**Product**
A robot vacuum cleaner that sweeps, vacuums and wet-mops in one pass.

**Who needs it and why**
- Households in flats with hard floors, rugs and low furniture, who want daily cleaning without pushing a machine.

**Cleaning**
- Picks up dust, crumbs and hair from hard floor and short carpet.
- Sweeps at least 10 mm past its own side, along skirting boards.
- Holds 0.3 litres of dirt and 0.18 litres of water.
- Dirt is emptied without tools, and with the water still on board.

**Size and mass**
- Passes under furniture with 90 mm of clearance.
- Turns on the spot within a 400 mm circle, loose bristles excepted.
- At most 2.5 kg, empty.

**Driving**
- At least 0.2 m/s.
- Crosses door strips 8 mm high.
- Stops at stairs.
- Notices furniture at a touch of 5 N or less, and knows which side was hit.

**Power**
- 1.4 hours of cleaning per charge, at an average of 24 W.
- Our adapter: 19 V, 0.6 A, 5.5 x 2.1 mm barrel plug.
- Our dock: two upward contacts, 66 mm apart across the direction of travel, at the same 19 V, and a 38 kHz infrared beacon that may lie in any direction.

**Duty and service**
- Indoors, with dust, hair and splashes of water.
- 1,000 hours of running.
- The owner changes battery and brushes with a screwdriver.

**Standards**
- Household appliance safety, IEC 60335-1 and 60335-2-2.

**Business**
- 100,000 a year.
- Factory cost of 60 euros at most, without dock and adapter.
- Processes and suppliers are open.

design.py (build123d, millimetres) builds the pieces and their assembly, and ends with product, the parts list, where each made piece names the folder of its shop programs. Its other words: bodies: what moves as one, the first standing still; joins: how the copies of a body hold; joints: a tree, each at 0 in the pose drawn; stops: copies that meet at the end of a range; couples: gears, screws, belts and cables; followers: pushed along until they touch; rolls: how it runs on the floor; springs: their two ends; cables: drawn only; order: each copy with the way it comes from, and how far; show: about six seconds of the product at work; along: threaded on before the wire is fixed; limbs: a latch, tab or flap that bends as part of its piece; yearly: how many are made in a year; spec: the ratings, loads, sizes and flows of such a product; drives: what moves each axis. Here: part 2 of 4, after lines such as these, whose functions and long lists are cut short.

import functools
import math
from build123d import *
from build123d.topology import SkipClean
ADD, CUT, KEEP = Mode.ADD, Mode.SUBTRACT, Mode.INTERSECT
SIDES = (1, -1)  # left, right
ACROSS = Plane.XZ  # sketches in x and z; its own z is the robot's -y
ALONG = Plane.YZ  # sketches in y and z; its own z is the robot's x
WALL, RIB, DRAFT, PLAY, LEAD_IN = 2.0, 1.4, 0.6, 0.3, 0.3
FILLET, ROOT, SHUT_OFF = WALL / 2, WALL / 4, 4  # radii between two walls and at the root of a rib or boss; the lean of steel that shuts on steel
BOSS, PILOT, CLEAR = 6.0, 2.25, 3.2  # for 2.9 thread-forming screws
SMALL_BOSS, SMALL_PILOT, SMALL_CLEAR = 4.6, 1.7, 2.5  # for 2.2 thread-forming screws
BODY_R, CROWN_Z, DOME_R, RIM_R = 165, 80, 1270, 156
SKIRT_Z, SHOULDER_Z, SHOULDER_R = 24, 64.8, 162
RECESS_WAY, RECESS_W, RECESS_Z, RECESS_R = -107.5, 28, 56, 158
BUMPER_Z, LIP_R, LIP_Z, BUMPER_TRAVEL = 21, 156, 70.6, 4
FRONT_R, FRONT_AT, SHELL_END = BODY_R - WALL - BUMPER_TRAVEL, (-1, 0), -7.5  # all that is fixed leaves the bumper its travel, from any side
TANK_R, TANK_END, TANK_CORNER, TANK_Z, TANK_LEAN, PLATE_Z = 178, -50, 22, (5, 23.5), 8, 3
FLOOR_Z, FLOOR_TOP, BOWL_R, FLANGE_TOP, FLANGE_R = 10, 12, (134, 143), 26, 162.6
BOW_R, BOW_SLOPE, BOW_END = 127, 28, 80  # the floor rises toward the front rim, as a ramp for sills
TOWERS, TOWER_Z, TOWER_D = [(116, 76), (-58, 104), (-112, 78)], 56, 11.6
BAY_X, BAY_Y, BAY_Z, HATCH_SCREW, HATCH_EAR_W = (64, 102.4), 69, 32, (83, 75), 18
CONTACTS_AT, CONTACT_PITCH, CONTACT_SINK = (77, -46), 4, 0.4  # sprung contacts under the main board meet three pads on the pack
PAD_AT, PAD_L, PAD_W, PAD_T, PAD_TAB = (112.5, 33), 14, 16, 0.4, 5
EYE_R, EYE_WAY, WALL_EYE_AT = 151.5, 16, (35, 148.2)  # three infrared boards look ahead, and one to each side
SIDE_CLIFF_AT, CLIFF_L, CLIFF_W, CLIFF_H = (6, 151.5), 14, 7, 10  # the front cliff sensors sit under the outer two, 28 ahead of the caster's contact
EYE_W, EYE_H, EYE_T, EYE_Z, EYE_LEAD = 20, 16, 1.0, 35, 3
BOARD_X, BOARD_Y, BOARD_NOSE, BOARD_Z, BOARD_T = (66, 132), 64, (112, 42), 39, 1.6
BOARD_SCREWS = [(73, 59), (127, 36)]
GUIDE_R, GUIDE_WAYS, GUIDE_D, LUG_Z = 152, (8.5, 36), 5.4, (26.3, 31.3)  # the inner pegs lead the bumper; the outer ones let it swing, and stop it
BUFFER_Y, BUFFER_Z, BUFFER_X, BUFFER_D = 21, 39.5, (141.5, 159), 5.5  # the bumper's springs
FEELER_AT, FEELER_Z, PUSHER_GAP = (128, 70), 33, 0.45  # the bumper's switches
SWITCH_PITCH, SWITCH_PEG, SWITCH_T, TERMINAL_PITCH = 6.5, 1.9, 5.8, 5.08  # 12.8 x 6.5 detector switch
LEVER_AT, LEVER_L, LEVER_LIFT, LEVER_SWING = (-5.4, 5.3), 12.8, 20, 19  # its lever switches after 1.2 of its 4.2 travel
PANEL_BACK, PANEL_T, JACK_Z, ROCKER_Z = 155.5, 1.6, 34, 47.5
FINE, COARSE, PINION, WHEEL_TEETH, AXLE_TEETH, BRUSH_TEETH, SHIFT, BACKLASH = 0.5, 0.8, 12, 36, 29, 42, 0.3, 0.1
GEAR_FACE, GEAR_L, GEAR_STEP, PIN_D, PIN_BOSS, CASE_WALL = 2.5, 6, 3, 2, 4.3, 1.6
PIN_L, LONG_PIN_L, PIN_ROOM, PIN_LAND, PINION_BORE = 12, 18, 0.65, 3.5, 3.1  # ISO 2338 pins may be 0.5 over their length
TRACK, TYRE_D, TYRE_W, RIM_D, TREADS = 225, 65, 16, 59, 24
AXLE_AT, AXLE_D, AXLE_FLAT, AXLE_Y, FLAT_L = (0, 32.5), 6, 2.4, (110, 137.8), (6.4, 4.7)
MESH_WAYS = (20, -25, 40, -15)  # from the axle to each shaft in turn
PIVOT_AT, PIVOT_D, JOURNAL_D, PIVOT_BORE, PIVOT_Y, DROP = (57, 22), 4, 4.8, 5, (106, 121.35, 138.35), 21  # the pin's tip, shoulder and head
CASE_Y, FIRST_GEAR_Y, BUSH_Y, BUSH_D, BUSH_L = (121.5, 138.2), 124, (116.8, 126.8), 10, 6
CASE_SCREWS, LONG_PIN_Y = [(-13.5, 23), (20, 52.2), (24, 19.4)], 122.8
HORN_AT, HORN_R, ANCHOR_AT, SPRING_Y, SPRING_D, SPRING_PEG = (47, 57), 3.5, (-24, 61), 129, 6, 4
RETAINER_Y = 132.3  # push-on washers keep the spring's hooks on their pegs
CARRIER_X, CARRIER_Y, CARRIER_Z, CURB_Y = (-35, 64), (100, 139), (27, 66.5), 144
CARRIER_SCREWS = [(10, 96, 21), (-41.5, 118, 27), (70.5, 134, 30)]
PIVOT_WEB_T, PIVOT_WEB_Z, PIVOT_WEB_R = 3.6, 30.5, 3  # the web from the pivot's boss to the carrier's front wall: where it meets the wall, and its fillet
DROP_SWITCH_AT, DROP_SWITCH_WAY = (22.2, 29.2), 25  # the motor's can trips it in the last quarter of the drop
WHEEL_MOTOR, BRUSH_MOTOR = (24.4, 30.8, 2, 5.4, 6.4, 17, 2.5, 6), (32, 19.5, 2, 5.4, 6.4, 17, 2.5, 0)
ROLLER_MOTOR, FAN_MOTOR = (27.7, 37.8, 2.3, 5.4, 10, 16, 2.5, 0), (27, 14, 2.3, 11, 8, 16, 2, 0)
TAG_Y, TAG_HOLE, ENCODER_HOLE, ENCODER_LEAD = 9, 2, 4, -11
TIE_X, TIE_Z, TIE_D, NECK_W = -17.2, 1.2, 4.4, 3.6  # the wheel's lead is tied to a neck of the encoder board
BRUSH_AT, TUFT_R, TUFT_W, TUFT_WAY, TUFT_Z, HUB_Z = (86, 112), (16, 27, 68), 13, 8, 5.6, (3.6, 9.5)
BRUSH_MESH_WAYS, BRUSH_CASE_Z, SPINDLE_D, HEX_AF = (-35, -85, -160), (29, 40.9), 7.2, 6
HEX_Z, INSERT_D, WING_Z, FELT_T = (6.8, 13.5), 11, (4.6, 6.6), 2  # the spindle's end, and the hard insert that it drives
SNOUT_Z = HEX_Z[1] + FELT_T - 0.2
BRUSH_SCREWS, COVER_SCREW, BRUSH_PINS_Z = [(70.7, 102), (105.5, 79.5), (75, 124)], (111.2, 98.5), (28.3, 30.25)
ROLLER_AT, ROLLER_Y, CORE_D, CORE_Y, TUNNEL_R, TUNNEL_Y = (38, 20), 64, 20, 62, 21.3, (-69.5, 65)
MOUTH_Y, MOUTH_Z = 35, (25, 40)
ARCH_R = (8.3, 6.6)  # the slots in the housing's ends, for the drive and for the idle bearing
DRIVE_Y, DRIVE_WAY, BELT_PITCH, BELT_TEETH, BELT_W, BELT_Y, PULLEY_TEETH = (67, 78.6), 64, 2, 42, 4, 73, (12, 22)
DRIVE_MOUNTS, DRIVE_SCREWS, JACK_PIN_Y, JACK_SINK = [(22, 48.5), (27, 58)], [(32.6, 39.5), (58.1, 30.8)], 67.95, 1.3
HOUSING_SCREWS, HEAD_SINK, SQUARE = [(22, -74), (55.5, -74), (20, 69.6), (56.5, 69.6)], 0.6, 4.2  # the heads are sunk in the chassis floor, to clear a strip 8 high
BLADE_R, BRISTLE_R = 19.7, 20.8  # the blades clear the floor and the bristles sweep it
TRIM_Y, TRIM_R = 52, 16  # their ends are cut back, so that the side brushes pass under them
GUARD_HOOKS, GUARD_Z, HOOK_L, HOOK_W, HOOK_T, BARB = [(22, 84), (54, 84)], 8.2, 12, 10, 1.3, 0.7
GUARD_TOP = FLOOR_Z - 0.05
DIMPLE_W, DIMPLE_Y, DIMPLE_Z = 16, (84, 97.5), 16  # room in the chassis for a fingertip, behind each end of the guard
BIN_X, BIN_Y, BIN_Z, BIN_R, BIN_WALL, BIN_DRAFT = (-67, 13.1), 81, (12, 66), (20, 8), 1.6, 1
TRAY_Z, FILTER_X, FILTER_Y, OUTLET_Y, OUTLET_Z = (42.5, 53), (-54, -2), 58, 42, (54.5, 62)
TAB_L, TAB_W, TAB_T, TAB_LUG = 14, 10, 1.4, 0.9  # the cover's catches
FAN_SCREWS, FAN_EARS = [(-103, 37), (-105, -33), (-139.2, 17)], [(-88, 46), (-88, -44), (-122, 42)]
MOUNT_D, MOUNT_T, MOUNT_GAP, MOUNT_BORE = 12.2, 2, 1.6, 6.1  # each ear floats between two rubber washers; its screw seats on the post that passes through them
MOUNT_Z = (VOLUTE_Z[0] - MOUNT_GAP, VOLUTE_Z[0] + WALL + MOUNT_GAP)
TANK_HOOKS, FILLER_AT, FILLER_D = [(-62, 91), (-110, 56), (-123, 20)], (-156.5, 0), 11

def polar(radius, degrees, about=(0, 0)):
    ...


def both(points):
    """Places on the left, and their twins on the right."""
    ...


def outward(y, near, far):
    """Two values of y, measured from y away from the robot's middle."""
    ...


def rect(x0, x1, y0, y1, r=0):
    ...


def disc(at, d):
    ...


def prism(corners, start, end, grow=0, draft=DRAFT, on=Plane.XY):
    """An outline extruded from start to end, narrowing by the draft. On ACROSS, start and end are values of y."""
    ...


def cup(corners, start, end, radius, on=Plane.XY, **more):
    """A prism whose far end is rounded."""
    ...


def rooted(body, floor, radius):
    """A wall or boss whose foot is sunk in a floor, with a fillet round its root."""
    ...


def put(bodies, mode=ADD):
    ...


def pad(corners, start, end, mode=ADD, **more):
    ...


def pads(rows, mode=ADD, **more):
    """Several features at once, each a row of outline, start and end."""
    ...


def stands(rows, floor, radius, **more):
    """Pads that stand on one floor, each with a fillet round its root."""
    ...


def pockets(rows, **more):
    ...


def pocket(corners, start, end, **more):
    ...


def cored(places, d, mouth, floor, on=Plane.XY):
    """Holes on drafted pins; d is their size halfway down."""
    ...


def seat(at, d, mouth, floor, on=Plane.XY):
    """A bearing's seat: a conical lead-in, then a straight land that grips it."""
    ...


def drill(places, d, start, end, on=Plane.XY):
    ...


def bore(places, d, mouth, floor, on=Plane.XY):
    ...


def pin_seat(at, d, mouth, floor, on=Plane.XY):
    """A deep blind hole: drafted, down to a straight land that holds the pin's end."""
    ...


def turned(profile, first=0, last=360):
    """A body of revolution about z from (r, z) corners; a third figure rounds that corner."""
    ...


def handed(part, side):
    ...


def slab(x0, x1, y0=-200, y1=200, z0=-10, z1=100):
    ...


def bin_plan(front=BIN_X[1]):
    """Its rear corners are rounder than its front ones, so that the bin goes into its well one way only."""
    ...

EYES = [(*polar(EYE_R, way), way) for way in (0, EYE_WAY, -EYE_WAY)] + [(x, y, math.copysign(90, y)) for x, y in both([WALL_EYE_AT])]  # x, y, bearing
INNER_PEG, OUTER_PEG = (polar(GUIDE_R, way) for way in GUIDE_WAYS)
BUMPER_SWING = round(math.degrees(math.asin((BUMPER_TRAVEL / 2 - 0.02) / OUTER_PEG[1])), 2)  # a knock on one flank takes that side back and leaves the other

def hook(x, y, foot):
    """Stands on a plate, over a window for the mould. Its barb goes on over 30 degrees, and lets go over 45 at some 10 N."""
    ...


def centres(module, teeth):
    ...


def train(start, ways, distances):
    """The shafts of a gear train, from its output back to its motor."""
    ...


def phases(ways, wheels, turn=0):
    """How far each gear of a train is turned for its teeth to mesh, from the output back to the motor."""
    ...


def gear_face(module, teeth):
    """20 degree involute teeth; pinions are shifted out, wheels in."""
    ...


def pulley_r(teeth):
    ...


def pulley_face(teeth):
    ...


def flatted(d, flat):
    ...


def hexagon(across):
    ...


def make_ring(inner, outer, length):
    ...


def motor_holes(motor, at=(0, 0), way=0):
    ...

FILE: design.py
def make_motor_rotor(motor):
    # Only the shaft is drawn, and its knurl is left plain
    _, length, shaft, reach, _, _, _, tail = motor
    with BuildPart() as rotor:
        pad(disc((0, 0), shaft), -length - tail, reach, draft=0)
        chamfer(rotor.edges().filter_by(GeomType.CIRCLE), 0.2)
    return rotor.part


def motor_seat(motor, at, way, start, end, on=Plane.XY):
    drill([at], motor[4] + 0.1, start, end, on)
    drill(motor_holes(motor, at, way), motor[6] + 0.3, start, end, on)


def make_switch_case():
    """12.8 x 6.5 lever switch: it lies on z = 0, between its two holes, lever at +y."""
    with BuildPart() as case:
        pad(rect(-6.4, 6.4, -1.5, 5, 0.4), 0, SWITCH_T, draft=0)
        drill([(side * SWITCH_PITCH / 2, 0) for side in SIDES], 2, 0, SWITCH_T)
        drill([LEVER_AT], 1.3, 1.2, SWITCH_T - 1.2)
        for x in (-TERMINAL_PITCH, 0, TERMINAL_PITCH):
            pad(rect(x - 0.25, x + 0.25, -5, -1.5), 2.3, 3.5, draft=0)
    return case.part


def make_switch_lever():
    with BuildPart() as lever:
        with Locations(Location((*LEVER_AT, SWITCH_T / 2), (0, 0, LEVER_LIFT))):
            Cylinder(0.6, 3.2)
            with Locations((LEVER_L / 2, 0, 0)):
                Box(LEVER_L, 0.3, 3.2)
    return lever.part


# ---- Wheel modules

WHEEL_SHAFTS = train(AXLE_AT, MESH_WAYS, [centres(COARSE, AXLE_TEETH)] + 3 * [centres(FINE, WHEEL_TEETH)])
WHEEL_PHASES = phases(MESH_WAYS, [AXLE_TEETH] + 3 * [WHEEL_TEETH])
WHEEL_MOTOR_AT, WHEEL_MOTOR_WAY = WHEEL_SHAFTS[-1], MESH_WAYS[-1] + 90
CASE_ROOM = [(*AXLE_AT, 13.2), (*WHEEL_MOTOR_AT, 12), (*WHEEL_SHAFTS[3], 10.4)]
WHEEL_GEARS_Y = [(FIRST_GEAR_Y + k * GEAR_STEP, GEAR_L + 2 * (k == 2)) for k in (2, 1, 0)]  # where each gear starts, and its length
COVER_Y = CASE_Y[1] + 1.8


def dropped(at):
    """Where a point of the arm lies when the wheel hangs."""
    x, z = at[0] - PIVOT_AT[0], at[1] - PIVOT_AT[1]
    return polar(math.hypot(x, z), math.degrees(math.atan2(z, x)) + DROP, PIVOT_AT)


@functools.cache
def make_gear_case(side=1):
    inner, rim = CASE_Y
    floor = inner + WALL
    with BuildPart() as case:
        pad(CASE_ROOM, rim, inner, grow=CASE_WALL, on=ACROSS)
        pad(disc(PIVOT_AT, 9), rim, inner, on=ACROSS)
        pad([(*polar(9, -58, WHEEL_MOTOR_AT), 6), (*PIVOT_AT, 4.2)], rim, inner, on=ACROSS)
        for at in CASE_SCREWS:
            pad(disc(at, SMALL_BOSS + 0.6), rim, inner, on=ACROSS)
        pad([(HORN_AT[0] - 2, HORN_AT[1] - 10, 6), (*HORN_AT, HORN_R)], floor + 1, inner, draft=0, on=ACROSS)  # the spring's horn
        pad(disc(HORN_AT, SPRING_PEG + 0.16), floor + 1, RETAINER_Y + 2.2, on=ACROSS)
        pad([(HORN_AT[0] + 0.5, HORN_AT[1] - 7, 2.4), (HORN_AT[0] + 0.5, HORN_AT[1], 1.2)], floor + 1, SPRING_Y - 1, draft=1, on=ACROSS)  # braces the peg
        add(cup(CASE_ROOM, rim, floor, CASE_WALL / 2, ACROSS), mode=CUT)
        pad(disc(AXLE_AT, BUSH_D + 3.6), floor, BUSH_Y[1] + BUSH_L - 0.2, draft=1.2, on=ACROSS)
        pad(disc(AXLE_AT, BUSH_D + 3.6), inner, BUSH_Y[0] + 0.2, on=ACROSS)
        pocket(disc(AXLE_AT, AXLE_D + 2.5), BUSH_Y[1], BUSH_Y[0] + BUSH_L, draft=3, on=ACROSS)
        seat(AXLE_AT, BUSH_D - 0.06, BUSH_Y[0], BUSH_Y[0] + BUSH_L, ACROSS)
        seat(AXLE_AT, BUSH_D - 0.06, BUSH_Y[1] + BUSH_L, BUSH_Y[1], ACROSS)
        for at, (y, _) in zip(WHEEL_SHAFTS[1:], WHEEL_GEARS_Y):
            pad(disc(at, PIN_BOSS + 0.1), floor, y - 0.15, draft=1, on=ACROSS)
            pin_seat(at, PIN_D + 0.02, y - 0.15, LONG_PIN_Y, ACROSS)
        motor_seat(WHEEL_MOTOR, WHEEL_MOTOR_AT, WHEEL_MOTOR_WAY, inner, floor, ACROSS)
        drill([PIVOT_AT], PIVOT_BORE, rim, inner, ACROSS)
        cored(CASE_SCREWS, SMALL_PILOT - 0.05, rim, rim - 12, ACROSS)
    return case.part if side > 0 else handed(make_gear_case(), side)


@functools.cache
def make_gear_cover(side=1):
    rim, floor = CASE_Y[1], LONG_PIN_Y + LONG_PIN_L + PIN_ROOM
    with BuildPart() as cover:
        pad(CASE_ROOM, rim, COVER_Y, grow=CASE_WALL, draft=0, on=ACROSS)
        for at in CASE_SCREWS:
            pad(disc(at, SMALL_BOSS + 0.6), rim, COVER_Y, draft=0, on=ACROSS)
        add((prism(CASE_ROOM, rim, rim - 1.2, grow=-0.1, draft=0, on=ACROSS) - prism(CASE_ROOM, rim, rim - 1.2, grow=-1.2, draft=0, on=ACROSS)) & slab(WHEEL_SHAFTS[1][0] - 3, 100))  # lapped seam
        for at, (y, length) in zip(WHEEL_SHAFTS[1:], WHEEL_GEARS_Y):
            pad(disc(at, PIN_BOSS), rim + 0.5, y + length + 0.1, on=ACROSS)
            pad(disc(at, PIN_BOSS + 0.7), COVER_Y, floor + 1, draft=2, on=ACROSS)
            pin_seat(at, PIN_D + 0.04, y + length + 0.1, floor, ACROSS)
        drill(CASE_SCREWS, SMALL_CLEAR, rim, COVER_Y, ACROSS)
    return cover.part if side > 0 else handed(make_gear_cover(), side)


def carrier_room(foot, r=1):
    (rear, front), roof = CARRIER_X, CARRIER_Z[1]
    return [(rear + r, foot, r), (front - r, foot, r), (front - 18, roof - 18, 18), (rear + 10, roof - 10, 10)]


def carrier_sole():
    """The plan of the hood's flat feet; their outer edges lean 3 degrees, since the mould's halves shut on each other under them."""
    (rear, front), (inner, rim) = CARRIER_X, CARRIER_Y
    return [(rear + 0.2, inner + WALL, 0), (front - 0.2, inner + WALL, 0), (front + WALL - 0.1, rim, 0), (rear - WALL + 0.1, rim, 0)]


def arm_stops():
    """The pegs that the horn meets with the wheel home, and the case's belly with it hanging."""
    forward = math.degrees(math.atan2(HORN_AT[1] - PIVOT_AT[1], HORN_AT[0] - PIVOT_AT[0])) - 90
    (x0, z0, r0), (x1, z1, r1) = CASE_ROOM[:2]
    belly = math.degrees(math.atan2(z1 - z0, x1 - x0) - math.acos((r0 - r1) / math.hypot(x1 - x0, z1 - z0)))
    return polar(HORN_R + 2.5, forward, HORN_AT), dropped(polar(8, belly - 90, polar(r1 + CASE_WALL - 0.15 + 2, belly, WHEEL_MOTOR_AT)))


@functools.cache
def make_wheel_carrier(side=1):
    (inner, rim), (foot, roof), (rear, front) = CARRIER_Y, CARRIER_Z, CARRIER_X
    wall, reach = inner + WALL, PIVOT_Y[1]
    home, hanging = arm_stops()
    with BuildPart() as carrier:
        pad(carrier_room(foot + 1 + WALL), rim, inner, grow=WALL, on=ACROSS)
        pad(carrier_sole(), foot, foot + 1 + WALL, draft=0)
        (x0, y0, z0), (x1, y1, z1), (x2, y2, z2) = CARRIER_SCREWS
        pad(rect(x0 - 6, x0 + 6, z0, z0 + WALL), inner, y0 - 4, on=ACROSS)
        pad(rect(x1 - 4, rear, z1, z1 + 2.6), rim, inner, on=ACROSS)
        pad(rect(front, x2 + 3.5, z2, z2 + 2.2), rim, y2 - 4.5, on=ACROSS)
        add(cup(carrier_room(FLOOR_Z, 3), rim, wall, FILLET, ACROSS), mode=CUT)
        pad(rect(rear + 1, front - 1, FLOOR_TOP, foot + 2), wall, inner, draft=0, on=ACROSS)  # apron
        pad(disc(PIVOT_AT, 9), wall, reach, on=ACROSS)
        face, z, r = front - PLAY, PIVOT_WEB_Z, PIVOT_WEB_R  # a web carries the arm's load past the motor's window
        pad([(*PIVOT_AT, PIVOT_WEB_T / 2), (face, z, PIVOT_WEB_T / 2), (front + 0.5, z + 2 * r + 1, 0), (face - r, z + r + 1, -r)], wall, reach - 0.5, on=ACROSS)
        pad([(*hanging, 1.5), (*PIVOT_AT, 1.5)], wall, reach - 0.5, on=ACROSS)
        pad(disc(hanging, 4.5), wall, CASE_Y[0] + 3, on=ACROSS)
        pad(disc(home, 5.4), wall, CASE_Y[0] + 3, on=ACROSS)
        pad([(*home, 1.1), (*polar(6.2, 50, home), 1.1)], wall, CASE_Y[0] + 2, on=ACROSS)
        pad(disc(ANCHOR_AT, SPRING_PEG + 0.6), wall, RETAINER_Y + 2.2, on=ACROSS)
        pad([(*ANCHOR_AT, 1.1), (*polar(6, 110, ANCHOR_AT), 1.1)], wall, SPRING_Y - 3.5, on=ACROSS)
        drill([PIVOT_AT], PIVOT_D - 0.05, reach, PIVOT_Y[0] - 2, ACROSS)
        pocket([(*dropped(WHEEL_MOTOR_AT), 13.2), (*WHEEL_MOTOR_AT, 13)], inner, wall, draft=0, on=ACROSS)  # the motor's window
        for s in SIDES:
            pad(disc(polar(s * SWITCH_PITCH / 2, DROP_SWITCH_WAY + 90, DROP_SWITCH_AT), SWITCH_PEG), inner, inner - 5, draft=0, on=ACROSS)
        for x, y, z in CARRIER_SCREWS:
            drill([(x, y)], CLEAR, z - 1, z + 3)
    return carrier.part if side > 0 else handed(make_wheel_carrier(), side)


def make_axle_gear():
    with BuildPart() as gear:
        extrude(gear_face(COARSE, AXLE_TEETH), FLAT_L[1] - 0.1)
        pocket(disc((0, 0), 17.5), FLAT_L[1], 2.4, draft=0)
        pad(disc((0, 0), 10), 2.4, FLAT_L[1] - 0.1, draft=0)
        pocket(flatted(AXLE_D - 0.11, AXLE_FLAT), 0, FLAT_L[1], draft=0)
    return gear.part


def make_axle():
    # From the wheel's end at z = 0 to the gear's, whose knurl is drawn plain
    length = AXLE_Y[1] - AXLE_Y[0]
    with BuildPart() as axle:
        pad(disc((0, 0), AXLE_D - 0.03), 0, length, draft=0)
        chamfer(axle.edges().filter_by(GeomType.CIRCLE), 0.3)
        pocket(rect(AXLE_FLAT, 4, -4, 4), 0, FLAT_L[0], draft=0)
        pocket(rect(AXLE_FLAT, 4, -4, 4), length - FLAT_L[1], length, draft=0)
        drill([(0, 0)], 3, 0, 6)  # M3
        drill([(0, 0)], 2.5, 6, 8)
    return axle.part


def make_pivot_pin():
    # Its shoulder stops the press and leaves the arm its float; the knurl on its tip is drawn plain
    r, journal, (_, shoulder, head) = PIVOT_D / 2, JOURNAL_D / 2, (y - PIVOT_Y[0] for y in PIVOT_Y)
    with BuildPart() as pin:
        add(turned([(0, 0), (r - 0.3, 0), (r, 0.8), (r, shoulder), (journal, shoulder), (journal, head), (4, head), (4, head + 1.6, 0.5), (0, head + 1.6)]))
    return pin.part


def make_wheel_hub():
    """About its middle plane; +z is toward the gear case."""
    half, r, web = TYRE_W / 2, RIM_D / 2, AXLE_Y[0] - TRACK / 2
    with BuildPart() as hub:
        add(turned([(0, web - WALL), (5, web - WALL), (5.1, -1, FILLET), (r - 1.9, -1, FILLET), (r - 1.8, -half), (r - 0.2, -half), (r, 0), (r - 0.2, half), (r - 1.8, half),
                    (r - 1.9, 1, FILLET), (5.1, 1, FILLET), (5, web + FLAT_L[0]), (0, web + FLAT_L[0])]))
        for k in range(6):
            pad([(*polar(5, 60 * k), 0.6), (*polar(r - 1.4, 60 * k), 0.6)], -1, -3.5, draft=0)
        pocket(flatted(AXLE_D + 0.16, AXLE_FLAT + 0.09), web + FLAT_L[0], web)
        drill([(0, 0)], CLEAR, -half, web)
    return hub.part


def make_tyre():
    half, r, inner = TYRE_W / 2, TYRE_D / 2, RIM_D / 2
    with BuildPart() as tyre:
        add(turned([(inner - 0.2, -half), (r - 0.3, -half), (r, 0), (r - 0.3, half), (inner - 0.2, half), (inner, 0)]))
        for side in SIDES:
            groove = prism(rect(r - 1.4, r + 1, -1.4, 1.4), side * half, side * 0.6, draft=1.5)
            add([groove.rotate(Axis.Z, (k + 0.5 + side / 4) * 360 / TREADS) for k in range(TREADS)], mode=CUT)
    return tyre.part


def make_encoder_board():
    hollow = NECK_W / 2 + 1.2
    half = [(7, TAG_Y - 2, 4), (ENCODER_LEAD + 3.5, TAG_Y - 2, 4), (ENCODER_LEAD - 1.7, hollow, -1.2), (TIE_X - 1.5, hollow, -1.2), (TIE_X - 3.8, 2, 1)]
    with BuildPart() as board:
        pad(half + [(x, -y, r) for x, y, r in half[::-1]], 0, 1, draft=0)
        drill([(0, 0)], ENCODER_HOLE, 0, 1)
        drill(both([(0, TAG_Y)]), TAG_HOLE, 0, 1)
    return board.part


def make_spring_retainer():
    # Its six teeth dish as it is pushed on, and bite the peg; drawn flat
    with BuildPart() as clip:
        add(make_ring(SPRING_PEG - 0.3, 9, 0.25))
        with BuildSketch():
            with PolarLocations(SPRING_PEG / 2 + 0.3, 6):
                SlotOverall(2, 0.6)
        extrude(amount=0.25, mode=CUT)
    return clip.part


def make_cable_tie():
    """Closed, with its tail cut off; z runs along the lead."""
    with BuildPart() as tie:
        pad(disc((0, 0), TIE_D + 2), -1.25, 1.25, draft=0)
        pad(rect(-2.5, 2.5, TIE_D / 2 + 0.3, TIE_D / 2 + 3.9, 1), -2.35, 2.35, draft=0)
        drill([(0, 0)], TIE_D, -3, 3)
    return tie.part


def make_spring(d, wire, length):
    # Coils and hooks are drawn as a plain tube
    return make_ring(d - 2 * wire, d, length)


# ---- Side brushes

BRUSH_SHAFTS = train(BRUSH_AT, BRUSH_MESH_WAYS, [centres(FINE, BRUSH_TEETH)] + 2 * [centres(FINE, WHEEL_TEETH)])
BRUSH_PHASES = phases(BRUSH_MESH_WAYS, [BRUSH_TEETH] + 2 * [WHEEL_TEETH], -TUFT_WAY)
BRUSH_MOTOR_AT, BRUSH_MOTOR_WAY = BRUSH_SHAFTS[-1], BRUSH_MESH_WAYS[-1] + 90
BRUSH_ROOM = [(*BRUSH_AT, 11.8), (*BRUSH_MOTOR_AT, 11.8), (*BRUSH_SHAFTS[2], 10.2), (*BRUSH_SHAFTS[1], 10.2)]
BRUSH_GEARS_Z = [BRUSH_CASE_Z[1] - 0.5 - k * GEAR_STEP for k in (2, 1, 0)]  # top of each gear, from the output up


def brush_ears(start, end, **more):
    for at in BRUSH_SCREWS:
        near = min(BRUSH_SHAFTS, key=lambda shaft: math.dist(shaft, at))
        pad([(*at, 3.9), (*polar(9, math.degrees(math.atan2(at[1] - near[1], at[0] - near[0])), near), 1.2)], start, end, **more)


@functools.cache
def make_brush_case(side=1):
    low, rim = BRUSH_CASE_Z
    floor = low + WALL
    with BuildPart() as case:
        pad(BRUSH_ROOM, rim, low, grow=CASE_WALL)
        brush_ears(rim, low)
        pad(disc(COVER_SCREW, SMALL_BOSS + 0.6), rim, low)
        pad(disc(BRUSH_SHAFTS[1], PIN_BOSS), low, BRUSH_PINS_Z[0] - 1)
        pocket(BRUSH_ROOM, rim, floor)
        pad(disc(BRUSH_AT, SPINDLE_D + 4), low, SNOUT_Z)
        pad(disc(BRUSH_AT, SPINDLE_D + 4), floor, BRUSH_GEARS_Z[0] - GEAR_STEP - 0.1)
        pocket(disc(BRUSH_AT, SPINDLE_D + 0.25), floor + 1, SNOUT_Z, draft=0.5)
        for at, z, foot in zip(BRUSH_SHAFTS[1:3], BRUSH_GEARS_Z[1:], BRUSH_PINS_Z):
            pad(disc(at, PIN_BOSS), floor, z - GEAR_L - 0.15)
            bore([at], PIN_D + 0.02, z - GEAR_L - 0.15, foot)
        cored(BRUSH_SCREWS, CLEAR + 0.1, low, rim)
        cored([COVER_SCREW], SMALL_PILOT, rim, rim - 8)
    return case.part if side > 0 else handed(make_brush_case(), side)


@functools.cache
def make_brush_cover(side=1):
    rim = BRUSH_CASE_Z[1]
    with BuildPart() as cover:
        pad(BRUSH_ROOM, rim, rim + WALL, grow=CASE_WALL, draft=0)
        brush_ears(rim, rim + WALL, draft=0)
        pad(disc(COVER_SCREW, SMALL_BOSS + 0.6), rim, rim + WALL, draft=0)
        pad(disc(BRUSH_AT, 4.2), rim, BRUSH_GEARS_Z[0] + 0.15)  # keeps the spindle down
        pocket(disc(BRUSH_AT, 1.8), BRUSH_GEARS_Z[0], rim, draft=0)
        for at, z, foot in zip(BRUSH_SHAFTS[1:3], BRUSH_GEARS_Z[1:], BRUSH_PINS_Z):
            pad(disc(at, PIN_BOSS), rim, z + 0.15)
            bore([at], PIN_D + 0.04, z + 0.15, foot + PIN_L + PIN_ROOM)  # the second runs through, and the motor's face shuts it
        motor_seat(BRUSH_MOTOR, BRUSH_MOTOR_AT, BRUSH_MOTOR_WAY, rim, rim + WALL)
        drill(BRUSH_SCREWS, CLEAR, rim, rim + WALL)
        drill([COVER_SCREW], SMALL_CLEAR, rim, rim + WALL)
    return cover.part if side > 0 else handed(make_brush_cover(), side)


def make_brush_spindle():
    """Output gear and shaft in one, at its true height."""
    top = BRUSH_GEARS_Z[0]
    with BuildPart() as spindle:
        pad(gear_face(FINE, BRUSH_TEETH), top - GEAR_STEP, top, draft=0)
        pad(disc((0, 0), SPINDLE_D), top - GEAR_STEP, HEX_Z[1], draft=0.5)
        pad(hexagon(HEX_AF - 0.2), HEX_Z[1], HEX_Z[0], draft=0)
        pocket(disc((0, 0), 3.4), top, HEX_Z[1] + 2)
        drill([(0, 0)], SMALL_PILOT, HEX_Z[0], HEX_Z[1] + 0.5)
    return spindle.part


def make_tuft():
    """A bundle of nylon bristles that fans out and bends down to the floor."""
    root, arm, tip = TUFT_R
    with BuildPart() as tuft:
        pad(rect(-1.5, 1.5, TUFT_Z - 0.9, TUFT_Z + 0.9), root, arm + 2, draft=0, on=ALONG)
        for x, wide, low, high in ((arm + 2, 3, TUFT_Z - 0.9, TUFT_Z + 0.9), (tip, TUFT_W, 0.1, 2.2)):
            with BuildSketch(ALONG.offset(x)):
                with Locations((0, (low + high) / 2)):
                    Rectangle(wide, high - low)
        loft()
    return tuft.part


def insert_outside():
    """A barrel with a wing in each of the hub's spokes."""
    with BuildPart() as body:
        pads([(disc((0, 0), INSERT_D), WING_Z[0], z) for z in (HEX_Z[1], HUB_Z[0])])
        pads([([(*polar(3, way), 2), (*polar(11, way), 1.6)], *WING_Z) for way in (0, 120, 240)], draft=0)
    return body.part


def make_hub_insert():
    # Takes the spindle's hexagon, and is screwed against its end
    with BuildPart() as insert:
        add(insert_outside())
        pocket(hexagon(HEX_AF - 0.1), HEX_Z[1], HEX_Z[0], draft=0)
        pocket(disc((0, 0), SPINDLE_D + 0.4), HEX_Z[1], HEX_Z[1] - 1, draft=45)
        pocket(disc((0, 0), 5.5), HUB_Z[0], HEX_Z[0] - RIB)
        drill([(0, 0)], SMALL_CLEAR, HUB_Z[0], HEX_Z[0])
    return insert.part


def make_brush_hub():
    root, arm, _ = TUFT_R
    low, top = HUB_Z
    with BuildPart() as hub:
        add(turned([(0, low), (10.6, low), (11, TUFT_Z), (10, top), (0, top)]))
        for way in (0, 120, 240):
            spoke = [(*polar(8, way), 3.6), (*polar(arm - 2.7, way), 2.7)]
            pad(spoke, TUFT_Z, TUFT_Z + 2, draft=3)
            pad(spoke, TUFT_Z, low, draft=3)
            add(prism(rect(-1.5, 1.5, TUFT_Z - 0.9, TUFT_Z + 0.9), root, arm + 2, draft=0, on=ALONG).rotate(Axis.Z, way), mode=CUT)
        add(insert_outside(), mode=CUT)
    return hub.part


# ---- Roller and its drive

BELT_R = [pulley_r(teeth) + 0.25 for teeth in PULLEY_TEETH]
BELT_RUN = (BELT_TEETH * BELT_PITCH - math.pi * sum(BELT_R)) / 2
BELT_SPAN = (BELT_RUN + math.sqrt(BELT_RUN ** 2 - 2 * (BELT_R[1] - BELT_R[0]) ** 2)) / 2
JACK_AT = polar(BELT_SPAN, DRIVE_WAY, ROLLER_AT)
ROLLER_MOTOR_AT = polar(centres(FINE, BRUSH_TEETH), DRIVE_WAY, JACK_AT)
DRIVE_ROOM = [(*ROLLER_AT, 8.4), (*JACK_AT, 11.7), (*ROLLER_MOTOR_AT, 11.2), (*JACK_AT, 11.7)]
DRIVE_GEAR_Y, BEARING_Y = DRIVE_Y[0] + 2.5, DRIVE_Y[0] - 2.4


def tunnel(start, grow, **more):
    """The roller's tunnel, open below; its ends lean in with the draft."""
    (x, z), r = ROLLER_AT, TUNNEL_R + grow
    side_view = [(x - r - 0.1, start, 0), (x + r + 0.25, start, 0), (x, z, r), (x - r + 2.2, z + r - 2, 2)]
    return prism(side_view, -90, 90, draft=0, on=ACROSS) & prism(rect(0, 80, TUNNEL_Y[0] - grow, TUNNEL_Y[1] + grow), FLOOR_TOP - 1, 70)


def arch(r):
    """A slot that takes a bearing's boss from below; its sides lean, since the mould's halves shut on each other along them."""
    x, z = ROLLER_AT
    half = r + (z - FLOOR_Z) * math.tan(math.radians(SHUT_OFF))
    return [(x - half, FLOOR_Z, 0), (x + half, FLOOR_Z, 0), (x, z, r)]


@functools.cache
def make_roller_housing():
    x, z = ROLLER_AT
    back, right, left = x - TUNNEL_R - WALL, TUNNEL_Y[0] - WALL, TUNNEL_Y[1] + WALL
    with BuildPart() as housing:
        add(tunnel(FLOOR_TOP, WALL))
        pad(rect(back - 0.2, back + 2.4, right + 0.3, left - 0.3), FLOOR_TOP, BIN_Z[1], draft=0.55)  # the bin well's front wall
        root, roof = back + 2.1, z + TUNNEL_R + WALL  # the fillet between that wall and the tunnel's roof
        pad([(root - 1, roof - 1, 0), (root + 2, roof - 1, 0), (root + 2, roof, 0), (root + FILLET, roof + FILLET, -FILLET), (root - 0.1, roof + 3, 0), (root - 1, roof + 3, 0)], right + 1, left - 1, draft=0, on=ACROSS)
        pad(rect(back + 1, 31, left - 4.9, left - 0.35), z + TUNNEL_R, DRIVE_MOUNTS[1][1] + 3.5)  # carries the drive
        for at in HOUSING_SCREWS:
            pad(disc(at, BOSS + 0.2), FLOOR_TOP, FLOOR_TOP + 10)
        room = tunnel(FLOOR_TOP - 1, 0).solid()
        add(room.fillet(FILLET, [edge for edge in room.edges() if abs(edge.center().Y) > CORE_Y and edge.center().Z > FLOOR_TOP]), mode=CUT)
        drill(HOUSING_SCREWS, PILOT, FLOOR_TOP, FLOOR_TOP + 10)
        drill(DRIVE_MOUNTS, SMALL_PILOT, left, left - 6, ACROSS)
        pocket(rect(-MOUTH_Y, MOUTH_Y, *MOUTH_Z, 3), back - 1, back + 4.5, draft=0, on=ALONG)
        for r, y0, y1 in ((ARCH_R[0], TUNNEL_Y[1] - 1, left + 1), (ARCH_R[1], right - 1, TUNNEL_Y[0] + 1)):
            pocket(arch(r), y0, y1, draft=0, on=ACROSS)
    return housing.part


def drive_outline(start, end, grow=0, **more):
    return prism(DRIVE_ROOM[:2], start, end, grow=grow, on=ACROSS, **more) + prism(DRIVE_ROOM[1:3], start, end, grow=grow, on=ACROSS, **more)


@functools.cache
def make_drive_case():
    face, rim = DRIVE_Y
    floor = face + WALL
    with BuildPart() as case:
        add(drive_outline(rim, face, CASE_WALL))
        for at in DRIVE_SCREWS:
            pad(disc(at, SMALL_BOSS + 0.6), rim, face, on=ACROSS)
        pad([(*DRIVE_MOUNTS[0], 3.2), (*JACK_AT, 6), (*ROLLER_MOTOR_AT, 6), (*DRIVE_MOUNTS[1], 3.2)], face + CASE_WALL, face, draft=0, on=ACROSS)
        add(drive_outline(rim, floor), mode=CUT)
        for at in DRIVE_MOUNTS:
            pad(disc(at, 5), face, face - 0.45, draft=0, on=ACROSS)
        pad(disc(ROLLER_AT, 16), face, BEARING_Y, draft=2, on=ACROSS)
        pad(disc(ROLLER_AT, 15), floor, BEARING_Y + 6.2, draft=3, on=ACROSS)
        seat(ROLLER_AT, 12.96, BEARING_Y, BEARING_Y + 5, ACROSS)  # 686 bearing
        pocket(disc(ROLLER_AT, 11), BEARING_Y + 5, floor + WALL, draft=3, on=ACROSS)
        pad(disc(JACK_AT, PIN_BOSS), floor, DRIVE_GEAR_Y + JACK_SINK - 0.15, draft=0, on=ACROSS)
        bore([JACK_AT], PIN_D + 0.02, DRIVE_GEAR_Y + JACK_SINK - 0.15, JACK_PIN_Y, ACROSS)
        motor_seat(ROLLER_MOTOR, ROLLER_MOTOR_AT, DRIVE_WAY + 90, face, floor, ACROSS)
        drill(DRIVE_MOUNTS, SMALL_CLEAR, face - 1, floor, ACROSS)
        cored(DRIVE_SCREWS, SMALL_PILOT, rim, rim - 8, ACROSS)
    return case.part


def make_drive_cover():
    rim, floor = DRIVE_Y[1], JACK_PIN_Y + PIN_L + PIN_ROOM
    with BuildPart() as cover:
        add(drive_outline(rim, rim + WALL, CASE_WALL, draft=0))
        for at in DRIVE_SCREWS:
            pad(disc(at, SMALL_BOSS + 0.6), rim, rim + WALL, draft=0, on=ACROSS)
        pad(disc(JACK_AT, 8.5), rim, BELT_Y + BELT_W + 0.65, draft=0, on=ACROSS)
        pad(disc(ROLLER_AT, 15), rim, BELT_Y + BELT_W + 0.65, draft=0, on=ACROSS)  # keeps the belt on
        pad(disc(JACK_AT, PIN_BOSS + 0.7), rim + WALL, floor + 1, draft=2, on=ACROSS)
        bore([JACK_AT], PIN_D + 0.04, BELT_Y + BELT_W + 0.65, floor, ACROSS)
        drill(DRIVE_SCREWS, SMALL_CLEAR, rim, rim + WALL, ACROSS)
    return cover.part


def make_jack_gear():
    length = BELT_Y + BELT_W + 0.5 - DRIVE_GEAR_Y
    with BuildPart() as gear:
        extrude(gear_face(FINE, BRUSH_TEETH), GEAR_FACE)
        pad(pulley_face(PULLEY_TEETH[0]), 0, length, draft=0)
        pocket(disc((0, 0), PIN_BOSS + 0.7), 0, JACK_SINK, draft=0)  # room for the pin's boss
        bore([(0, 0)], PIN_D + 0.1, JACK_SINK, length)
    return gear.part


def make_roller_pulley():
    """Its z is the robot's y."""
    with BuildPart() as pulley:
        pad(pulley_face(PULLEY_TEETH[1]), BELT_Y - 0.4, BELT_Y + BELT_W + 0.4, draft=0)
        pad(disc((0, 0), 15.6), BELT_Y - 1.5, BELT_Y - 0.4, draft=0)
        pad(disc((0, 0), 7.6), BEARING_Y + 5, BELT_Y - 1.5, draft=0)
        pad(disc((0, 0), 6.04), BEARING_Y - 0.1, BEARING_Y + 5, draft=0)
        pad(rect(-SQUARE / 2, SQUARE / 2, -SQUARE / 2, SQUARE / 2, 0.5), BEARING_Y - 0.1, ROLLER_Y - 3.4)
        pocket(disc((0, 0), 8), BELT_Y + BELT_W + 0.4, BELT_Y)
        pocket(disc((0, 0), 2.6), BELT_Y, BEARING_Y + 1)
    return pulley.part


def make_belt():
    # Its teeth are left off
    pulleys = [(*JACK_AT, pulley_r(PULLEY_TEETH[0])), (*ROLLER_AT, pulley_r(PULLEY_TEETH[1]))]
    with BuildPart() as belt:
        pad(pulleys, BELT_Y, BELT_Y + BELT_W, grow=0.65, draft=0, on=ACROSS)
        pocket(pulleys, BELT_Y, BELT_Y + BELT_W, grow=0.01, draft=0, on=ACROSS)
    return belt.part


def core_section():
    """The roller's extrusion: a square bore and four slots for its strips."""
    with BuildSketch() as section:
        Circle(CORE_D / 2)
        Rectangle(8, 8, mode=CUT)
        with PolarLocations(CORE_D / 2, 4):
            Rectangle(8, 2, mode=CUT)
    return section.face()


def make_roller_core():
    with BuildPart() as core:
        pad(core_section(), -CORE_Y, CORE_Y, draft=0)
    return core.part


def make_roller_end(driven=True):
    """A plug with a flange that shuts the slots and keeps hair off the bearings."""
    with BuildPart() as end:
        pad(disc((0, 0), CORE_D + 4), CORE_Y, ROLLER_Y, draft=0)
        pad(rect(-3.97, 3.97, -3.97, 3.97, 0.6), CORE_Y, CORE_Y - 8, draft=0.5)
        if driven:
            pocket(rect(-SQUARE / 2, SQUARE / 2, -SQUARE / 2, SQUARE / 2, 0.3), ROLLER_Y, CORE_Y - 6, grow=0.12)
        else:
            pad(disc((0, 0), 5.1), ROLLER_Y, ROLLER_Y + 3)
            cored([(0, 0)], 3.13, ROLLER_Y + 3, CORE_Y - 3)
            pocket(disc((0, 0), 4), CORE_Y - 8, CORE_Y - 4.5)
    return end.part


def make_idle_end():
    return make_roller_end(False)


def make_roller_strip(reach=BLADE_R):
    half = [(CORE_Y - 0.7, CORE_D / 2 - 3.45, 0.5), (CORE_Y - 0.7, TRIM_R - 0.5, 0.5), (TRIM_Y, reach - 0.5, 0.5)]
    with BuildPart() as strip:
        pad(half + [(-x, y, r) for x, y, r in half[::-1]], 0, 1.9, draft=0)
    return strip.part


def make_bearing_cap():
    """Holds the idle end's 623 bearing; z runs outward from the roller's middle."""
    with BuildPart() as cap:
        pad(disc((0, 0), 13), ROLLER_Y + 2.5, ROLLER_Y + 9.3)
        seat((0, 0), 9.96, ROLLER_Y + 2.5, ROLLER_Y + 7)
        drill([(0, 0)], 7.5, ROLLER_Y, ROLLER_Y + 8)
    return cap.part


@functools.cache
def make_roller_guard():
    x, z = ROLLER_AT
    reach = GUARD_HOOKS[0][1] + 4
    with BuildPart() as guard:
        pad(rect(x - 28, x + 25.5, -reach, reach, 5), GUARD_Z, GUARD_TOP, draft=0)
        pocket(rect(x - 18.5, x + 19.5, -ROLLER_Y - 0.5, ROLLER_Y + 0.5, 3), GUARD_Z, FLOOR_Z, draft=0)
        pad(rect(x - 5, x + 5, -ROLLER_Y - 7.6, -ROLLER_Y - 4), FLOOR_Z - 0.5, z - 6.5)  # saddle under the bearing cap
        pad(rect(x - 5, x + 5, -ROLLER_Y - 11.4, -ROLLER_Y - 9.5), FLOOR_Z - 0.5, z)
        drill(HOUSING_SCREWS, 6.2, GUARD_Z, FLOOR_Z)
        for at in both(GUARD_HOOKS):
            hook(*at, GUARD_TOP)
    return guard.part


def make_scraper():
    """An extruded lip behind the roller; its section lies in x and y."""
    with BuildPart() as scraper:
        pad([(0, GUARD_Z - 1.2, 0), (4.5, GUARD_Z - 1.2, 0), (9, 0.3, 0), (10.2, 0.3, 0), (6, GUARD_Z - 0.05, 0), (0, GUARD_Z - 0.05, 0)], -50, 50, draft=0)
    return scraper.part


# ---- Chassis and what it carries

CASTER_AT, CASTER_WELL, CASTER_ROOF, CASTER_TOP, CASTER_TRAIL = (126.5, 0), 44.4, 33, 49, 9
WEB_Y = 12.5
CASTER_D, CASTER_W, CASTER_PIN_L, STEM_D, STEM_Z, STEM_FLOAT = 24, 14, 20, 4, 25, 0.4
FORK_R, FORK_Z, FORK_SLOPE = 21, 15.5, 33  # the fork's underside is a cone, which lifts the nose over a sill
CLIFFS = [(*polar(EYE_R, EYE_WAY), EYE_WAY + 90), (*SIDE_CLIFF_AT, 0)]  # x, y, turn


def turned_to(corners, x, y, way):
    """An outline about the origin, turned and moved to its place."""
    return [(*polar(math.hypot(u, v), math.degrees(math.atan2(v, u)) + way, (x, y)), r) for u, v, r in corners]


def cross(at, reach, half, turn=0):
    return [corner for way in range(0, 360, 90) for corner in turned_to([(half, -half, 0), (reach, -half, 0), (reach, half, 0)], *at, turn + way)]

def poles():
    """The pack's plus, thermistor and minus."""
    return [(CONTACTS_AT[0], CONTACTS_AT[1] + k * CONTACT_PITCH) for k in (-1, 0, 1)]


def bow(foot, z, reach):
    """The wedge under a ramp round the front, which starts at the radius foot; its ends lie in the wheel wells."""
    return turned([(foot, z), (reach, z), (reach, z + (reach - foot) * math.tan(math.radians(BOW_SLOPE)))], -BOW_END, BOW_END)


def under_bowl():
    return turned([(0, 0), (BODY_R + 5, 0), (BODY_R + 5, SKIRT_Z), (BOWL_R[1], SKIRT_Z, FILLET), (BOWL_R[0], FLOOR_Z, FILLET + WALL), (0, FLOOR_Z)]) + bow(BOW_R, FLOOR_Z, BOWL_R[1])


def cliff_places():
    return [(x, side * y, side * way) for x, y, way in CLIFFS for side in SIDES]


def cliff_outline(x, y, way):
    return turned_to(rect(-CLIFF_L / 2, CLIFF_L / 2, -CLIFF_W / 2, CLIFF_W / 2, 1), x, y, way)


def wheel_well(side, grow, inner):
    """Its outer front corner is rounded off, out of the bumper's way."""
    (rear, front), r = CARRIER_X, 6 + grow
    corners = rect(rear - grow, front + grow, inner, CURB_Y + grow, 0.5 + 0.75 * grow)
    corners[2] = (front + grow - r, CURB_Y + grow - r, r)
    return [(x, side * y, r) for x, y, r in corners[::side]]


def hatch_ear(x, y):
    return rect(x - HATCH_EAR_W / 2, x + HATCH_EAR_W / 2, *outward(y, -14, 5), 4)


def dimples():
    return [rect(ROLLER_AT[0] - DIMPLE_W / 2, ROLLER_AT[0] + DIMPLE_W / 2, side * DIMPLE_Y[0], side * DIMPLE_Y[1], 2) for side in SIDES]


def guide_slots():
    """The inner pegs only slide; the outer ones also swing about the point between those."""
    r, sway = GUIDE_D / 2 + 0.2, (INNER_PEG[0] - OUTER_PEG[0]) * math.sin(math.radians(BUMPER_SWING)) + 0.2
    return ([[(x - BUMPER_TRAVEL + 0.2, y, r), (x - 0.2, y, r)] for x, y in both([INNER_PEG])]
            + [rect(x - BUMPER_TRAVEL - GUIDE_D / 2, x + GUIDE_D / 2, y - r - sway, y + r + sway, r) for x, y in both([OUTER_PEG])])


@functools.cache
def make_chassis():
    rear, wall = CARRIER_X[0], CARRIER_Y[0] + WALL
    x_roller, base = ROLLER_AT[0], FLOOR_Z + 1
    bay, well = rect(*BAY_X, -BAY_Y, BAY_Y, 3), bin_plan(BIN_X[1] + 20)
    mounts = both(CARRIER_SCREWS) + [(*at, BRUSH_CASE_Z[0]) for at in both(BRUSH_SCREWS)]
    feeler_pegs = [(x, y + side * SWITCH_PITCH / 2) for x, y in both([FEELER_AT]) for side in SIDES]
    with BuildPart() as chassis, SkipClean():
        put(turned([(0, FLOOR_Z - 1), (FLANGE_R, FLOOR_Z - 1), (FLANGE_R, FLANGE_TOP), (BOWL_R[1] - 1.1, FLANGE_TOP, FILLET + WALL), (BOWL_R[0] - 1.1, FLOOR_TOP, FILLET), (0, FLOOR_TOP)]))
        put(slab(SHELL_END, 200) - prism(disc(FRONT_AT, 2 * FRONT_R), 0, 30, draft=0), CUT)  # room for the bumper's travel
        put(bow(BOW_R - 2.4, base, BOWL_R[0] + 3.5))
        put(rooted(cup(bay, base, BAY_Z + WALL, FILLET + WALL, grow=1.9), FLOOR_TOP, ROOT))
        put(rooted(cup(disc(CASTER_AT, CASTER_WELL + 4.4), base, CASTER_ROOF + WALL, FILLET + WALL), FLOOR_TOP, FILLET))
        pad(rect(BAY_X[1] - 3, BAY_X[1] + 7, -WEB_Y, WEB_Y), base, BAY_Z + WALL - 0.2)  # fills the crevices between the battery's bay and the caster's well
        pads([(disc(CASTER_AT, 8.4), CASTER_ROOF, CASTER_TOP), (cross(CASTER_AT, FORK_R - 1, RIB / 2, 45), CASTER_ROOF + 1, BOARD_Z - 0.7)])
        put([rooted(cup(dimple, base, DIMPLE_Z + WALL, FILLET + WALL, grow=WALL), FLOOR_TOP, ROOT) for dimple in dimples()])
        for side in SIDES:  # the wheel wells are open toward the middle, where the carriers' aprons shut them
            put(rooted(prism(wheel_well(side, WALL, wall - WALL), base, CARRIER_Z[0] - 0.1), FLOOR_TOP, ROOT) & prism(rect(-BODY_R, BODY_R, side * (wall + 0.3), side * BODY_R), FLOOR_Z, FLANGE_TOP + 2))
        stands([(rect(rear + 1, 48, side * (CURB_Y + 0.05), side * (CURB_Y + 1.9)), FLANGE_TOP - 1, 60) for side in SIDES], FLANGE_TOP, 0.8, draft=0.5)  # shut the wheel wells
        well_wall = prism(well, base, BIN_Z[1] - 4, grow=2.9, draft=0.5) - prism(well, BIN_Z[1] - 4, base, grow=0.75, draft=0.5)
        put([rooted((well_wall & prism(rect(-90, BIN_X[1] + 1.5, side * (OUTLET_Y + 12), side * 100), base, BIN_Z[1])).solid(), FLOOR_TOP, FILLET) for side in SIDES])
        pockets([(rect(x - TAB_W / 2 - 1.5, x + TAB_W / 2 + 1.5, *outward(y, -1, 5)), BIN_Z[1], BIN_Z[1] - TAB_L - 4.5) for x, y in bin_catches()])
        # Towers, bosses and posts
        pads([(disc(at, BOSS + 0.4), base, MOUNT_Z[1]) for at in FAN_EARS])
        pads([(cross(at, MOUNT_D / 2, 0.85), base, MOUNT_Z[0]) for at in FAN_EARS])
        posts = [(disc(at, TOWER_D), base, TOWER_Z) for at in both(TOWERS)] + [(disc((x, y), BOSS + 0.4), base, z) for x, y, z in mounts]
        on_floor = [post for post in posts if math.hypot(*post[0][0][:2]) < BOW_R]  # the others grow out of the bowl's slope
        stands(on_floor, FLOOR_TOP, ROOT)
        pads([post for post in posts if post not in on_floor])
        put([rooted(cup(hatch_ear(*at), base, FLOOR_Z + 6.5, ROOT + WALL, grow=2.1), FLOOR_TOP, ROOT) for at in both([HATCH_SCREW])])
        pads([(disc(at, BOSS), FLOOR_Z + 6, FLOOR_Z + 15) for at in both([HATCH_SCREW])])
        pads([(disc(at, SMALL_BOSS + 0.4), BAY_Z + 1 if at[0] < BAY_X[1] else base, BOARD_Z) for at in both(BOARD_SCREWS)])
        pads([(cliff_outline(*place), SKIRT_Z + 1, SKIRT_Z + 3) for place in cliff_places()], grow=1.6, draft=0)
        pads([(rect(x - HOOK_W / 2, x + HOOK_W / 2, *outward(y, 0.2, 2.4)), base, foot + HOOK_L) for hooks, foot in ((GUARD_HOOKS, GUARD_TOP), (TANK_HOOKS, TANK_Z[0])) for x, y in both(hooks)]
             + [(turned_to(rect(-3, 2.1, side * (EYE_W / 2 - 1.5), side * (EYE_W / 2 + 1.8)), x, y, way), SKIRT_Z + 1, EYE_Z + 8) for x, y, way in EYES for side in SIDES]
             + [(rect(BUFFER_X[0] - 2.6, BUFFER_X[0] + 0.3, side * BUFFER_Y - 5, side * BUFFER_Y + 5), base, BUFFER_Z + 4) for side in SIDES]
             + [(turned_to(rect(PANEL_BACK - 7, PANEL_BACK - 0.02, side * 10.4, side * 12.6), 0, 0, RECESS_WAY), SKIRT_Z + 1, ROCKER_Z + 4) for side in SIDES]
             + [(disc(at, 4.2), base, FEELER_Z) for at in feeler_pegs])
        pads([(disc(at, SWITCH_PEG), FEELER_Z, FEELER_Z + 5) for at in feeler_pegs], draft=0)
        put(under_bowl(), CUT)
        pads([(disc((x, y), BOSS), SKIRT_Z + 0.5, z - 10.5) for x, y, z in mounts if math.hypot(x, y) > BOWL_R[0]])
        # Openings
        put([cup(plan, FLOOR_Z, roof, FILLET) for plan, roof in ((bay, BAY_Z), (disc(CASTER_AT, CASTER_WELL), CASTER_ROOF), *[(dimple, DIMPLE_Z) for dimple in dimples()])], CUT)
        put([cup(disc(at, TOWER_D - 3.8), FLOOR_Z - 1, TOWER_Z - WALL, ROOT) for at in both(TOWERS)], CUT)
        pockets([(wheel_well(side, 0, wall - 0.1), CARRIER_Z[0], FLOOR_Z - 1) for side in SIDES] + [(disc(at, SPINDLE_D + 4.9), BRUSH_CASE_Z[0], FLOOR_Z) for at in both([BRUSH_AT])])
        pads([(rect(PIVOT_AT[0] - RIB / 2, PIVOT_AT[0] + RIB / 2, side * (COVER_Y + 0.5), side * (CURB_Y + 1)), SKIRT_Z, CARRIER_Z[0] - 0.3) for side in SIDES], draft=0)  # keep the pivot pins in
        put([cup(hatch_ear(*at), FLOOR_Z, FLOOR_Z + 4.5, ROOT, grow=PLAY) for at in both([HATCH_SCREW])], CUT)
        pockets([(rect(x_roller - TUNNEL_R, x_roller + TUNNEL_R, *TUNNEL_Y), FLOOR_Z, FLOOR_TOP), (rect(x_roller - 11, x_roller + 13, -ROLLER_Y - 14, DRIVE_Y[1] + 3, 1), FLOOR_Z, FLOOR_TOP)], draft=0)
        pockets([(turned_to(rect(-2, 5, -CONTACT_PITCH - 2, CONTACT_PITCH + 2, 1), *CONTACTS_AT, 0), BAY_Z, BAY_Z + WALL), (disc(CASTER_AT, STEM_D + 0.2), CASTER_ROOF, CASTER_TOP)]
                + [row for at in HOUSING_SCREWS for row in ((disc(at, CLEAR), FLOOR_Z, FLOOR_TOP), (disc(at, 6.2), FLOOR_Z, FLOOR_Z + HEAD_SINK))] + [(disc(at, CLEAR), TOWER_Z - WALL, TOWER_Z) for at in both(TOWERS)]
                + [(disc(at, PILOT), FLOOR_Z + 4.5, FLOOR_Z + 15) for at in both([HATCH_SCREW])] + [(disc((x, y), PILOT), z, z - 9) for x, y, z in mounts]
                + [(disc(at, SMALL_PILOT), BOARD_Z, BOARD_Z - 6) for at in both(BOARD_SCREWS)] + [(disc(at, PILOT), MOUNT_Z[1], MOUNT_Z[1] - 9.5) for at in FAN_EARS], draft=0)
        pockets([(cliff_outline(*place), SKIRT_Z, SKIRT_Z + 3) for place in cliff_places()]
                + [(rect(x - HOOK_W / 2 - PLAY, x + HOOK_W / 2 + PLAY, *outward(y, -2.6, 0.15)), FLOOR_Z, FLOOR_TOP) for x, y in both(GUARD_HOOKS + TANK_HOOKS)]
                + [(rect(x + side * (PAD_L / 2 - 1), x + side * (PAD_L / 2 + 0.15), y - PAD_TAB / 2 - 0.2, y + PAD_TAB / 2 + 0.2), FLOOR_Z, FLOOR_TOP) for x, y in both([PAD_AT]) for side in SIDES]
                + [(slot, SKIRT_Z, FLANGE_TOP) for slot in guide_slots()], draft=0)
        pockets([(turned_to(rect(-0.62, 0.62, -EYE_W / 2 - 0.2, EYE_W / 2 + 0.2), x, y, way), EYE_Z + 8, EYE_Z) for x, y, way in EYES], draft=0.5)
        pockets([([(y - 2.1, BUFFER_Z + 5, 0), (y, BUFFER_Z, 2), (y + 2.1, BUFFER_Z + 5, 0)], BUFFER_X[0] - 3, BUFFER_X[0] + 1) for y in (BUFFER_Y, -BUFFER_Y)], draft=0, on=ALONG)
    return chassis.part


def make_battery_hatch():
    """The pack rests on its wide ears and cross ribs; a tall rib runs along each side of the cells."""
    bed = BAY_Z - 19.1
    with BuildPart() as hatch:
        pad(rect(*BAY_X, -BAY_Y, BAY_Y, 3), FLOOR_Z, FLOOR_TOP, grow=-PLAY, draft=0)
        pads([(hatch_ear(*at), FLOOR_Z, bed) for at in both([HATCH_SCREW])] + [(rect(BAY_X[0] + 1, BAY_X[1] - 1, y - 0.6, y + 0.6), FLOOR_TOP, bed) for y in (-20, 20)], draft=0)
        pads([(rect(x - 0.6, x + 0.6, 4 - BAY_Y, BAY_Y - 4), FLOOR_TOP, FLOOR_TOP + 4.5) for x in (BAY_X[0] + 1.2, BAY_X[1] - 1.2)])
        for at in both([HATCH_SCREW]):
            pad(disc(at, 9), FLOOR_Z + 1, FLOOR_Z + 4.5)
            pocket(disc(at, 6.2), FLOOR_Z, FLOOR_Z + 2.6)
        drill(both([HATCH_SCREW]), CLEAR, FLOOR_Z, FLOOR_Z + 4.5)
    return hatch.part


def make_battery():
    """Four 18650 cells, two by two, in a sleeve with their protection board. Its pads lie off centre: put in the wrong way round, it makes no contact."""
    with BuildPart() as pack:
        pad(rect(BAY_X[0] + 0.5, BAY_X[1] - 0.5, BAY_Z - 19.1, BAY_Z - 0.1, 9.4), -BAY_Y + 0.6, BAY_Y - 0.6, draft=0, on=ACROSS)
        chamfer(pack.faces().filter_by(Plane.XZ).edges(), 1.4)
        pockets([(rect(x - 2.5, x + 2.5, y - 1.6, y + 1.6), BAY_Z, BAY_Z - CONTACT_SINK) for x, y in poles()], draft=0)
    return pack.part


def make_battery_contact():
    # A sprung pin that hangs from z = 0; its plunger is drawn pressed in by 1.2, in one with the barrel
    tip, tail = BAY_Z - CONTACT_SINK - BOARD_Z, BOARD_T + 0.8
    with BuildPart() as pin:
        add(turned([(0, tip), (0.7, tip, 0.3), (0.7, tip + 1), (1, tip + 1), (1, -0.5), (1.2, -0.5), (1.2, 0), (0.45, 0), (0.45, tail), (0, tail)]))
    return pin.part


def make_charging_pad():
    with BuildPart() as contact:
        with BuildSketch(Plane.XZ):
            for inset, mode in ((0, ADD), (PAD_T, CUT)):
                with Locations((0, 10)):
                    RectangleRounded(PAD_L - 2 * inset, 20 - 2 * inset, 2 * PAD_T - inset, mode=mode)
            with Locations((0, 16)):
                Rectangle(PAD_L + 1, 20, mode=CUT)
        extrude(amount=PAD_TAB / 2, both=True)
        pad(rect(-PAD_L / 2 + 2 * PAD_T, PAD_L / 2 - 2 * PAD_T, -PAD_W / 2, PAD_W / 2, 1), 0, PAD_T, draft=0)
    return contact.part


def make_cliff_sensor():
    with BuildPart() as sensor:
        pad(cliff_outline(0, 0, 0), 0.3, 3, grow=-0.1, draft=0)
        pad(cliff_outline(0, 0, 0), 3, CLIFF_H, grow=0.8, draft=0)
        drill([(-3, 0), (3, 0)], 3.2, 0, 2)
    return sensor.part


def wheel_house():
    return rect(-FORK_R - 5, CASTER_D / 2 - CASTER_TRAIL + 1.3, -CASTER_W / 2 - 0.35, CASTER_W / 2 + 0.35)


def make_caster_fork():
    """About its stem, at its true height: a bowl with a house for the roller, which is open below and behind."""
    top, axle = STEM_Z + WALL, (-CASTER_TRAIL, CASTER_D / 2)
    point = FORK_Z - FORK_R * math.tan(math.radians(FORK_SLOPE))
    outside = turned([(0, point), (FORK_R - 0.2, FORK_Z, FILLET + WALL), (FORK_R, top), (0, top)])
    with BuildPart() as fork:
        add(outside)
        add(turned([(0, point + 2.4), (FORK_R - 0.2 - WALL, FORK_Z + 1.1, FILLET), (FORK_R - WALL, top), (0, top)]), mode=CUT)
        add(prism(wheel_house(), 0, top, grow=WALL) & outside)
        add(prism(rect(axle[0] - 2.5, axle[0] + 2.5, -FORK_R, FORK_R), 0, axle[1] + 2.8) & outside)
        pad(disc(axle, 4.8), -CASTER_PIN_L / 2 - 0.5, CASTER_PIN_L / 2 + 0.5, draft=0, on=ACROSS)
        add(rooted(prism(disc((0, 0), 8), top - 1, CASTER_ROOF - 0.03), top, ROOT))
        house = prism(wheel_house(), 0, STEM_Z)
        add(house.fillet(FILLET, [edge for edge in house.edges() if edge.center().Z > 1 and edge.center().X > -FORK_R]), mode=CUT)
        bore([(0, 0)], STEM_D - 0.06, STEM_Z, CASTER_ROOF)
        drill([axle], PIN_D - 0.06, -FORK_R, FORK_R, ACROSS)
    return fork.part


def make_caster_roller():
    r, half = CASTER_D / 2, CASTER_W / 2
    side = [(1.1, half), (2.6, half), (2.7, 1), (r - 2.7, 1), (r - 2.6, half - PLAY), (r - 1.1, half - PLAY), (r - 0.1, half / 3)]
    with BuildPart() as roller:
        add(turned([(x, -z) for x, z in side] + [(r, 0)] + side[::-1]))
    return roller.part


STEM_GROOVE = (CASTER_TOP + STEM_FLOAT - STEM_Z, 0.65, 3.2)  # DIN 6799: where it starts, width, diameter


def make_caster_stem():
    r, (z, wide, d) = STEM_D / 2, STEM_GROOVE
    with BuildPart() as stem:
        add(turned([(0, -1.5), (3.4, -1.5, 0.4), (3.4, 0), (r, 0), (r, z), (d / 2, z), (d / 2, z + wide), (r, z + wide), (r, z + 2), (r - 0.3, z + 2.4), (0, z + 2.4)]))
    return stem.part


def make_e_clip():
    with BuildPart() as clip:
        pad(disc((0, 0), 7), 0, 0.6, draft=0)
        drill([(0, 0)], STEM_GROOVE[2], 0, 0.6)
        pocket(rect(0, 4, -1.35, 1.35), 0, 0.6, draft=0)
    return clip.part


def make_rocker_housing():
    # The clips that hold it in the panel are left off
    with BuildPart() as housing:
        pad(rect(-7.5, 7.5, -5.25, 5.25, 0.6), 0, 1.5, draft=0)
        pad(rect(-6.7, 6.7, -4.2, 4.2), 0, -10.5, draft=0)
        pocket(rect(-5.6, 5.6, -3.4, 3.4), 1.5, -3, draft=0)
        drill([(0, 0.75)], 1.3, -4, 4, ACROSS)
        for x in (0, -5):
            pad(rect(x - 0.25, x + 0.25, -1.4, 1.4), -10.5, -16.5, draft=0)
    return housing.part


def make_rocker():
    with BuildPart() as rocker:
        pad(turned_to([(-5, -0.8, 0), (5, -0.8, 0), (4.7, 2.6, 0), (0, 1.8, 0), (-4.7, 2.6, 0)], 0, 0.75, 11), -3.25, 3.25, draft=0, on=ACROSS)
        pad(disc((0, 0.75), 1.2), -3.9, 3.9, draft=0, on=ACROSS)
    return rocker.part


def make_jack():
    with BuildPart() as jack:
        add(turned([(0, -13), (3.25, -13), (3.25, -8), (4, -8), (4, 0), (5, 0), (5, 2), (2.9, 2), (2.9, -7), (1, -7), (1, 0.5), (0, 0.5)]))  # 5.5 x 2.1 barrel
    return jack.part


def make_jack_nut():
    with BuildPart() as nut:
        pad(hexagon(10), 0, 2, draft=0)
        drill([(0, 0)], 8, 0, 2)
    return nut.part


def board_outline():
    (rear, front), (x, y) = BOARD_X, BOARD_NOSE
    return [(rear, -BOARD_Y, 0), (x, -BOARD_Y, 0), (front, -y, 0), (front, y, 0), (x, BOARD_Y, 0), (rear, BOARD_Y, 0)]


def make_board(corners, thickness, holes=()):
    with BuildPart() as board:
        pad(corners, 0, thickness, draft=0)
        drill(holes, 2.7, 0, thickness)
    return board.part
